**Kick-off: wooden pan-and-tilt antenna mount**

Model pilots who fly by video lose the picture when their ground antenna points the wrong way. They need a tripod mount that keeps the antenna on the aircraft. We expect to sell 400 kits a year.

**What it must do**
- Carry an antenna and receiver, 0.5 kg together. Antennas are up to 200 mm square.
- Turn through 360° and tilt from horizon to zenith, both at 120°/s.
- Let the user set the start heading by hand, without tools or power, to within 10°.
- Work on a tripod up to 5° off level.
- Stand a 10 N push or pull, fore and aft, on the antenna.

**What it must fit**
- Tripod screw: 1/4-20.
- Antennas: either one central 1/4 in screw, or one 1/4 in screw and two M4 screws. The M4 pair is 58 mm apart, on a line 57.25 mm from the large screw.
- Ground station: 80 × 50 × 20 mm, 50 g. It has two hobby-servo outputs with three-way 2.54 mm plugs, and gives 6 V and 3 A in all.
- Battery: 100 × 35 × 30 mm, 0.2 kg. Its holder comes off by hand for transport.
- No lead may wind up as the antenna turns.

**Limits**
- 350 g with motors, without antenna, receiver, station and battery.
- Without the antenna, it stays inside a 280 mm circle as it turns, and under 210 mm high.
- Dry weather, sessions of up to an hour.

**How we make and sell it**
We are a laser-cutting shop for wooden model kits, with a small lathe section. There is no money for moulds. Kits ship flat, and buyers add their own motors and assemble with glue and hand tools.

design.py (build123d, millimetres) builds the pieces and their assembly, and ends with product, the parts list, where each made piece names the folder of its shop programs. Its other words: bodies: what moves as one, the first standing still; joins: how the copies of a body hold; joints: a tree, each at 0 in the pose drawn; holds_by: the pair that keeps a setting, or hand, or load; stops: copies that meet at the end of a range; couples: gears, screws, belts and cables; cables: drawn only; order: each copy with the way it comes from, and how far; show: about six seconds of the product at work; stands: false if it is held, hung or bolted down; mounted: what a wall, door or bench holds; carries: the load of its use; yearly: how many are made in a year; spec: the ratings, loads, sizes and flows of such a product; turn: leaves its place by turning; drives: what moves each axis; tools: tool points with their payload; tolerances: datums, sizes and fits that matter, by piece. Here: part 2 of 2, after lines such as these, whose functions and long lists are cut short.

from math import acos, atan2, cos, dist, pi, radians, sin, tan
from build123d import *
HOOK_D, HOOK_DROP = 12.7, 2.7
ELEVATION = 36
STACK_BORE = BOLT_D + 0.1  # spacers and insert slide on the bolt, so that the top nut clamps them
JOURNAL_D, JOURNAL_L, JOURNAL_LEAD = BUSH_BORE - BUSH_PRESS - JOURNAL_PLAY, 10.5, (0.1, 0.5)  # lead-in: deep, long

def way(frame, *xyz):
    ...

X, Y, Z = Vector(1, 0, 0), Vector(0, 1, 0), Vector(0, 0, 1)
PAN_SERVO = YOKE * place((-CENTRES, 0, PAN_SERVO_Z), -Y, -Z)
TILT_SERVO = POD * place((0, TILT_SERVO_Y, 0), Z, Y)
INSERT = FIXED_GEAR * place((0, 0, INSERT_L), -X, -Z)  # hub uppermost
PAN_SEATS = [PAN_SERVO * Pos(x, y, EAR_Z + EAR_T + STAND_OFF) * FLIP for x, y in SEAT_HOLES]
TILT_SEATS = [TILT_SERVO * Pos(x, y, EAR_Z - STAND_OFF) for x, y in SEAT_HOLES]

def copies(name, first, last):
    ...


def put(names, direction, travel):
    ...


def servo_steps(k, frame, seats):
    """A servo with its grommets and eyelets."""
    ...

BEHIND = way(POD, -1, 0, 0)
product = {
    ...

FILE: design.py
    "order": [
        {"group": "base", "steps": [
            {"put": ["Block layer-1"]}, put("Block washer-1", -Z, 10), put("Block foot-1", -Z, 10), put("Block top-1", Z, 10), put("Tee nut-1", Z, 15),
            put("Pan bolt-1", -Z, 55), put("Block washer-2", Z, 50), put("Pan nut-1", Z, 50), put("Pan washer-1", Z, 50), put("Journal spacer-1", Z, 50)]},
        {"group": "idle side", "steps": [{"put": ["Idle side plate-1"]}, put(copies("Gusset", 1, 2), Y, 10)]},
        {"group": "driven side", "steps": [
            {"put": ["Driven side plate-1"]}, put(copies("Gusset", 3, 4), -Y, 10),
            put("Servo horn-2", -Y, 10), put(copies("Horn screw", 1, 4), -Y, 12), put("Screw cover-1", Y, 10)]},
        {"group": "fixed gear", "steps": [{"put": ["Gear insert-1"]}, put("Fixed gear-1", -Z, 10)]},
        {"group": "servo gear", "steps": [{"put": ["Servo gear-1"]}, put("Servo horn-1", Z, 10), put(copies("Gear screw", 1, 4), Z, 12)]},
        {"group": "pan servo", "steps": servo_steps(1, PAN_SERVO, PAN_SEATS)},
        {"group": "tilt servo", "steps": servo_steps(2, TILT_SERVO, TILT_SEATS)},
        {"group": "lower deck", "steps": [{"put": ["Lower deck-1"]}, put("Pan bush-1", -Z, 10), put("Centre spacer-1", Z, 10)]},
        {"group": "upper deck", "steps": [
            {"put": ["Upper deck-1"]}, put("Pan bush-2", -Z, 10), put("@pan servo", Z, 25), put(copies("Servo screw", 1, 4), Z, 15),
            put("@servo gear", -Z, 10), put("Centre screw-1", -Z, 20)]},
        {"group": "pivot wall", "steps": [{"put": ["Pivot wall-1"]}, put("Pivot doubler-1", Y, 10), put("Pivot nut-1", Y, 10)]},
        {"group": "pod", "steps": [
            {"put": ["Pod front-1"]}, put(copies("Pod spacer", 1, 2), BEHIND, 10), put("Pod back-1", BEHIND, 10),
            put("Servo wall-1", Y, 10), put("@pivot wall", -Y, 15), put("@tilt servo", Y, 35), put(copies("Servo screw", 5, 8), Y, 15)]},
        {"group": "carrier", "steps": [
            {"put": ["Carrier floor-1"]}, put("Carrier web-1", -X, 10), put("Carrier web-2", X, 10), put("Carrier plate-1", -Y, 10),
            put("Battery strap-1", Z, 55)]},
        # The yoke is stacked on the bolt, which locates each piece and keeps both bushes in line while the glue sets.
        # The top nut takes 0.8 N m and clamps spacers and insert against the lower nut; the set screw is a second lock.
        {"put": ["@base"]}, put("@lower deck", Z, 45), put("@fixed gear", Z, 35), put("Journal spacer-2", Z, 20), put("@upper deck", Z, 30),
        put("Pan washer-2", Z, 12), put("Pan nut-2", Z, 12), put("Set screw-1", way(INSERT, 0, 1, 0), 10),
        put("@driven side", Y, 30), put("@idle side", -Y, 30),
        {"put": ["@pod"], "path": [[0, -4.5, 0], [0, 0, 90]]},
        put("Pivot screw, thread lock-1", -Y, 25), put("Centre screw-2", Y, 15),
        {"put": ["@carrier"], "path": [[0, 0, HOOK_DROP + 0.4], [0, -20, 0]]},
        put(copies("Servo plug", 1, 2), Z, 20),
    ],
    "show": [
        {"move": {"pan.turn": -70, "tilt": -ELEVATION}, "seconds": 1},
        {"move": {"pan.turn": 20, "tilt": 90 - ELEVATION}, "seconds": 1.5},
        {"move": {"pan.turn": 170, "tilt": -20}, "seconds": 1.5},
        {"move": {"pan.turn": -120, "tilt": 15}, "seconds": 2},
        {"move": {"pan.turn": 0, "tilt": 0}, "seconds": 1},
    ],
    "carries": [{"on": ["Pod front-1"], "newtons": 5}, {"on": ["Carrier floor-1"], "newtons": 2}],  # antenna and receiver; battery
    "tolerances": {"Journal spacer": {"general": "ISO 2768-mK",  # the journal runs in the pressed bush
                                      "datums": [[(STACK_BORE + JOURNAL_D) / 4, 0, 0], [JOURNAL_D / 2, 0, JOURNAL_L / 2]],
                                      "features": [{"at": [JOURNAL_D / 2, 0, JOURNAL_L / 2], "size": "h8", "ra": 0.8}]}},
    "stands": False,
    "mounted": ["Block foot-1", "Tee nut-1"],
    "spec": {"grams": 320,
             "volts": 6, "mates": [["Tee nut-1", "1/4-20"]],
             "loads": [{"on": "Pod front-1", "newtons": 10, "way": [1, 0, 0]}]},  # a gust or a tug on the antenna's lead
}
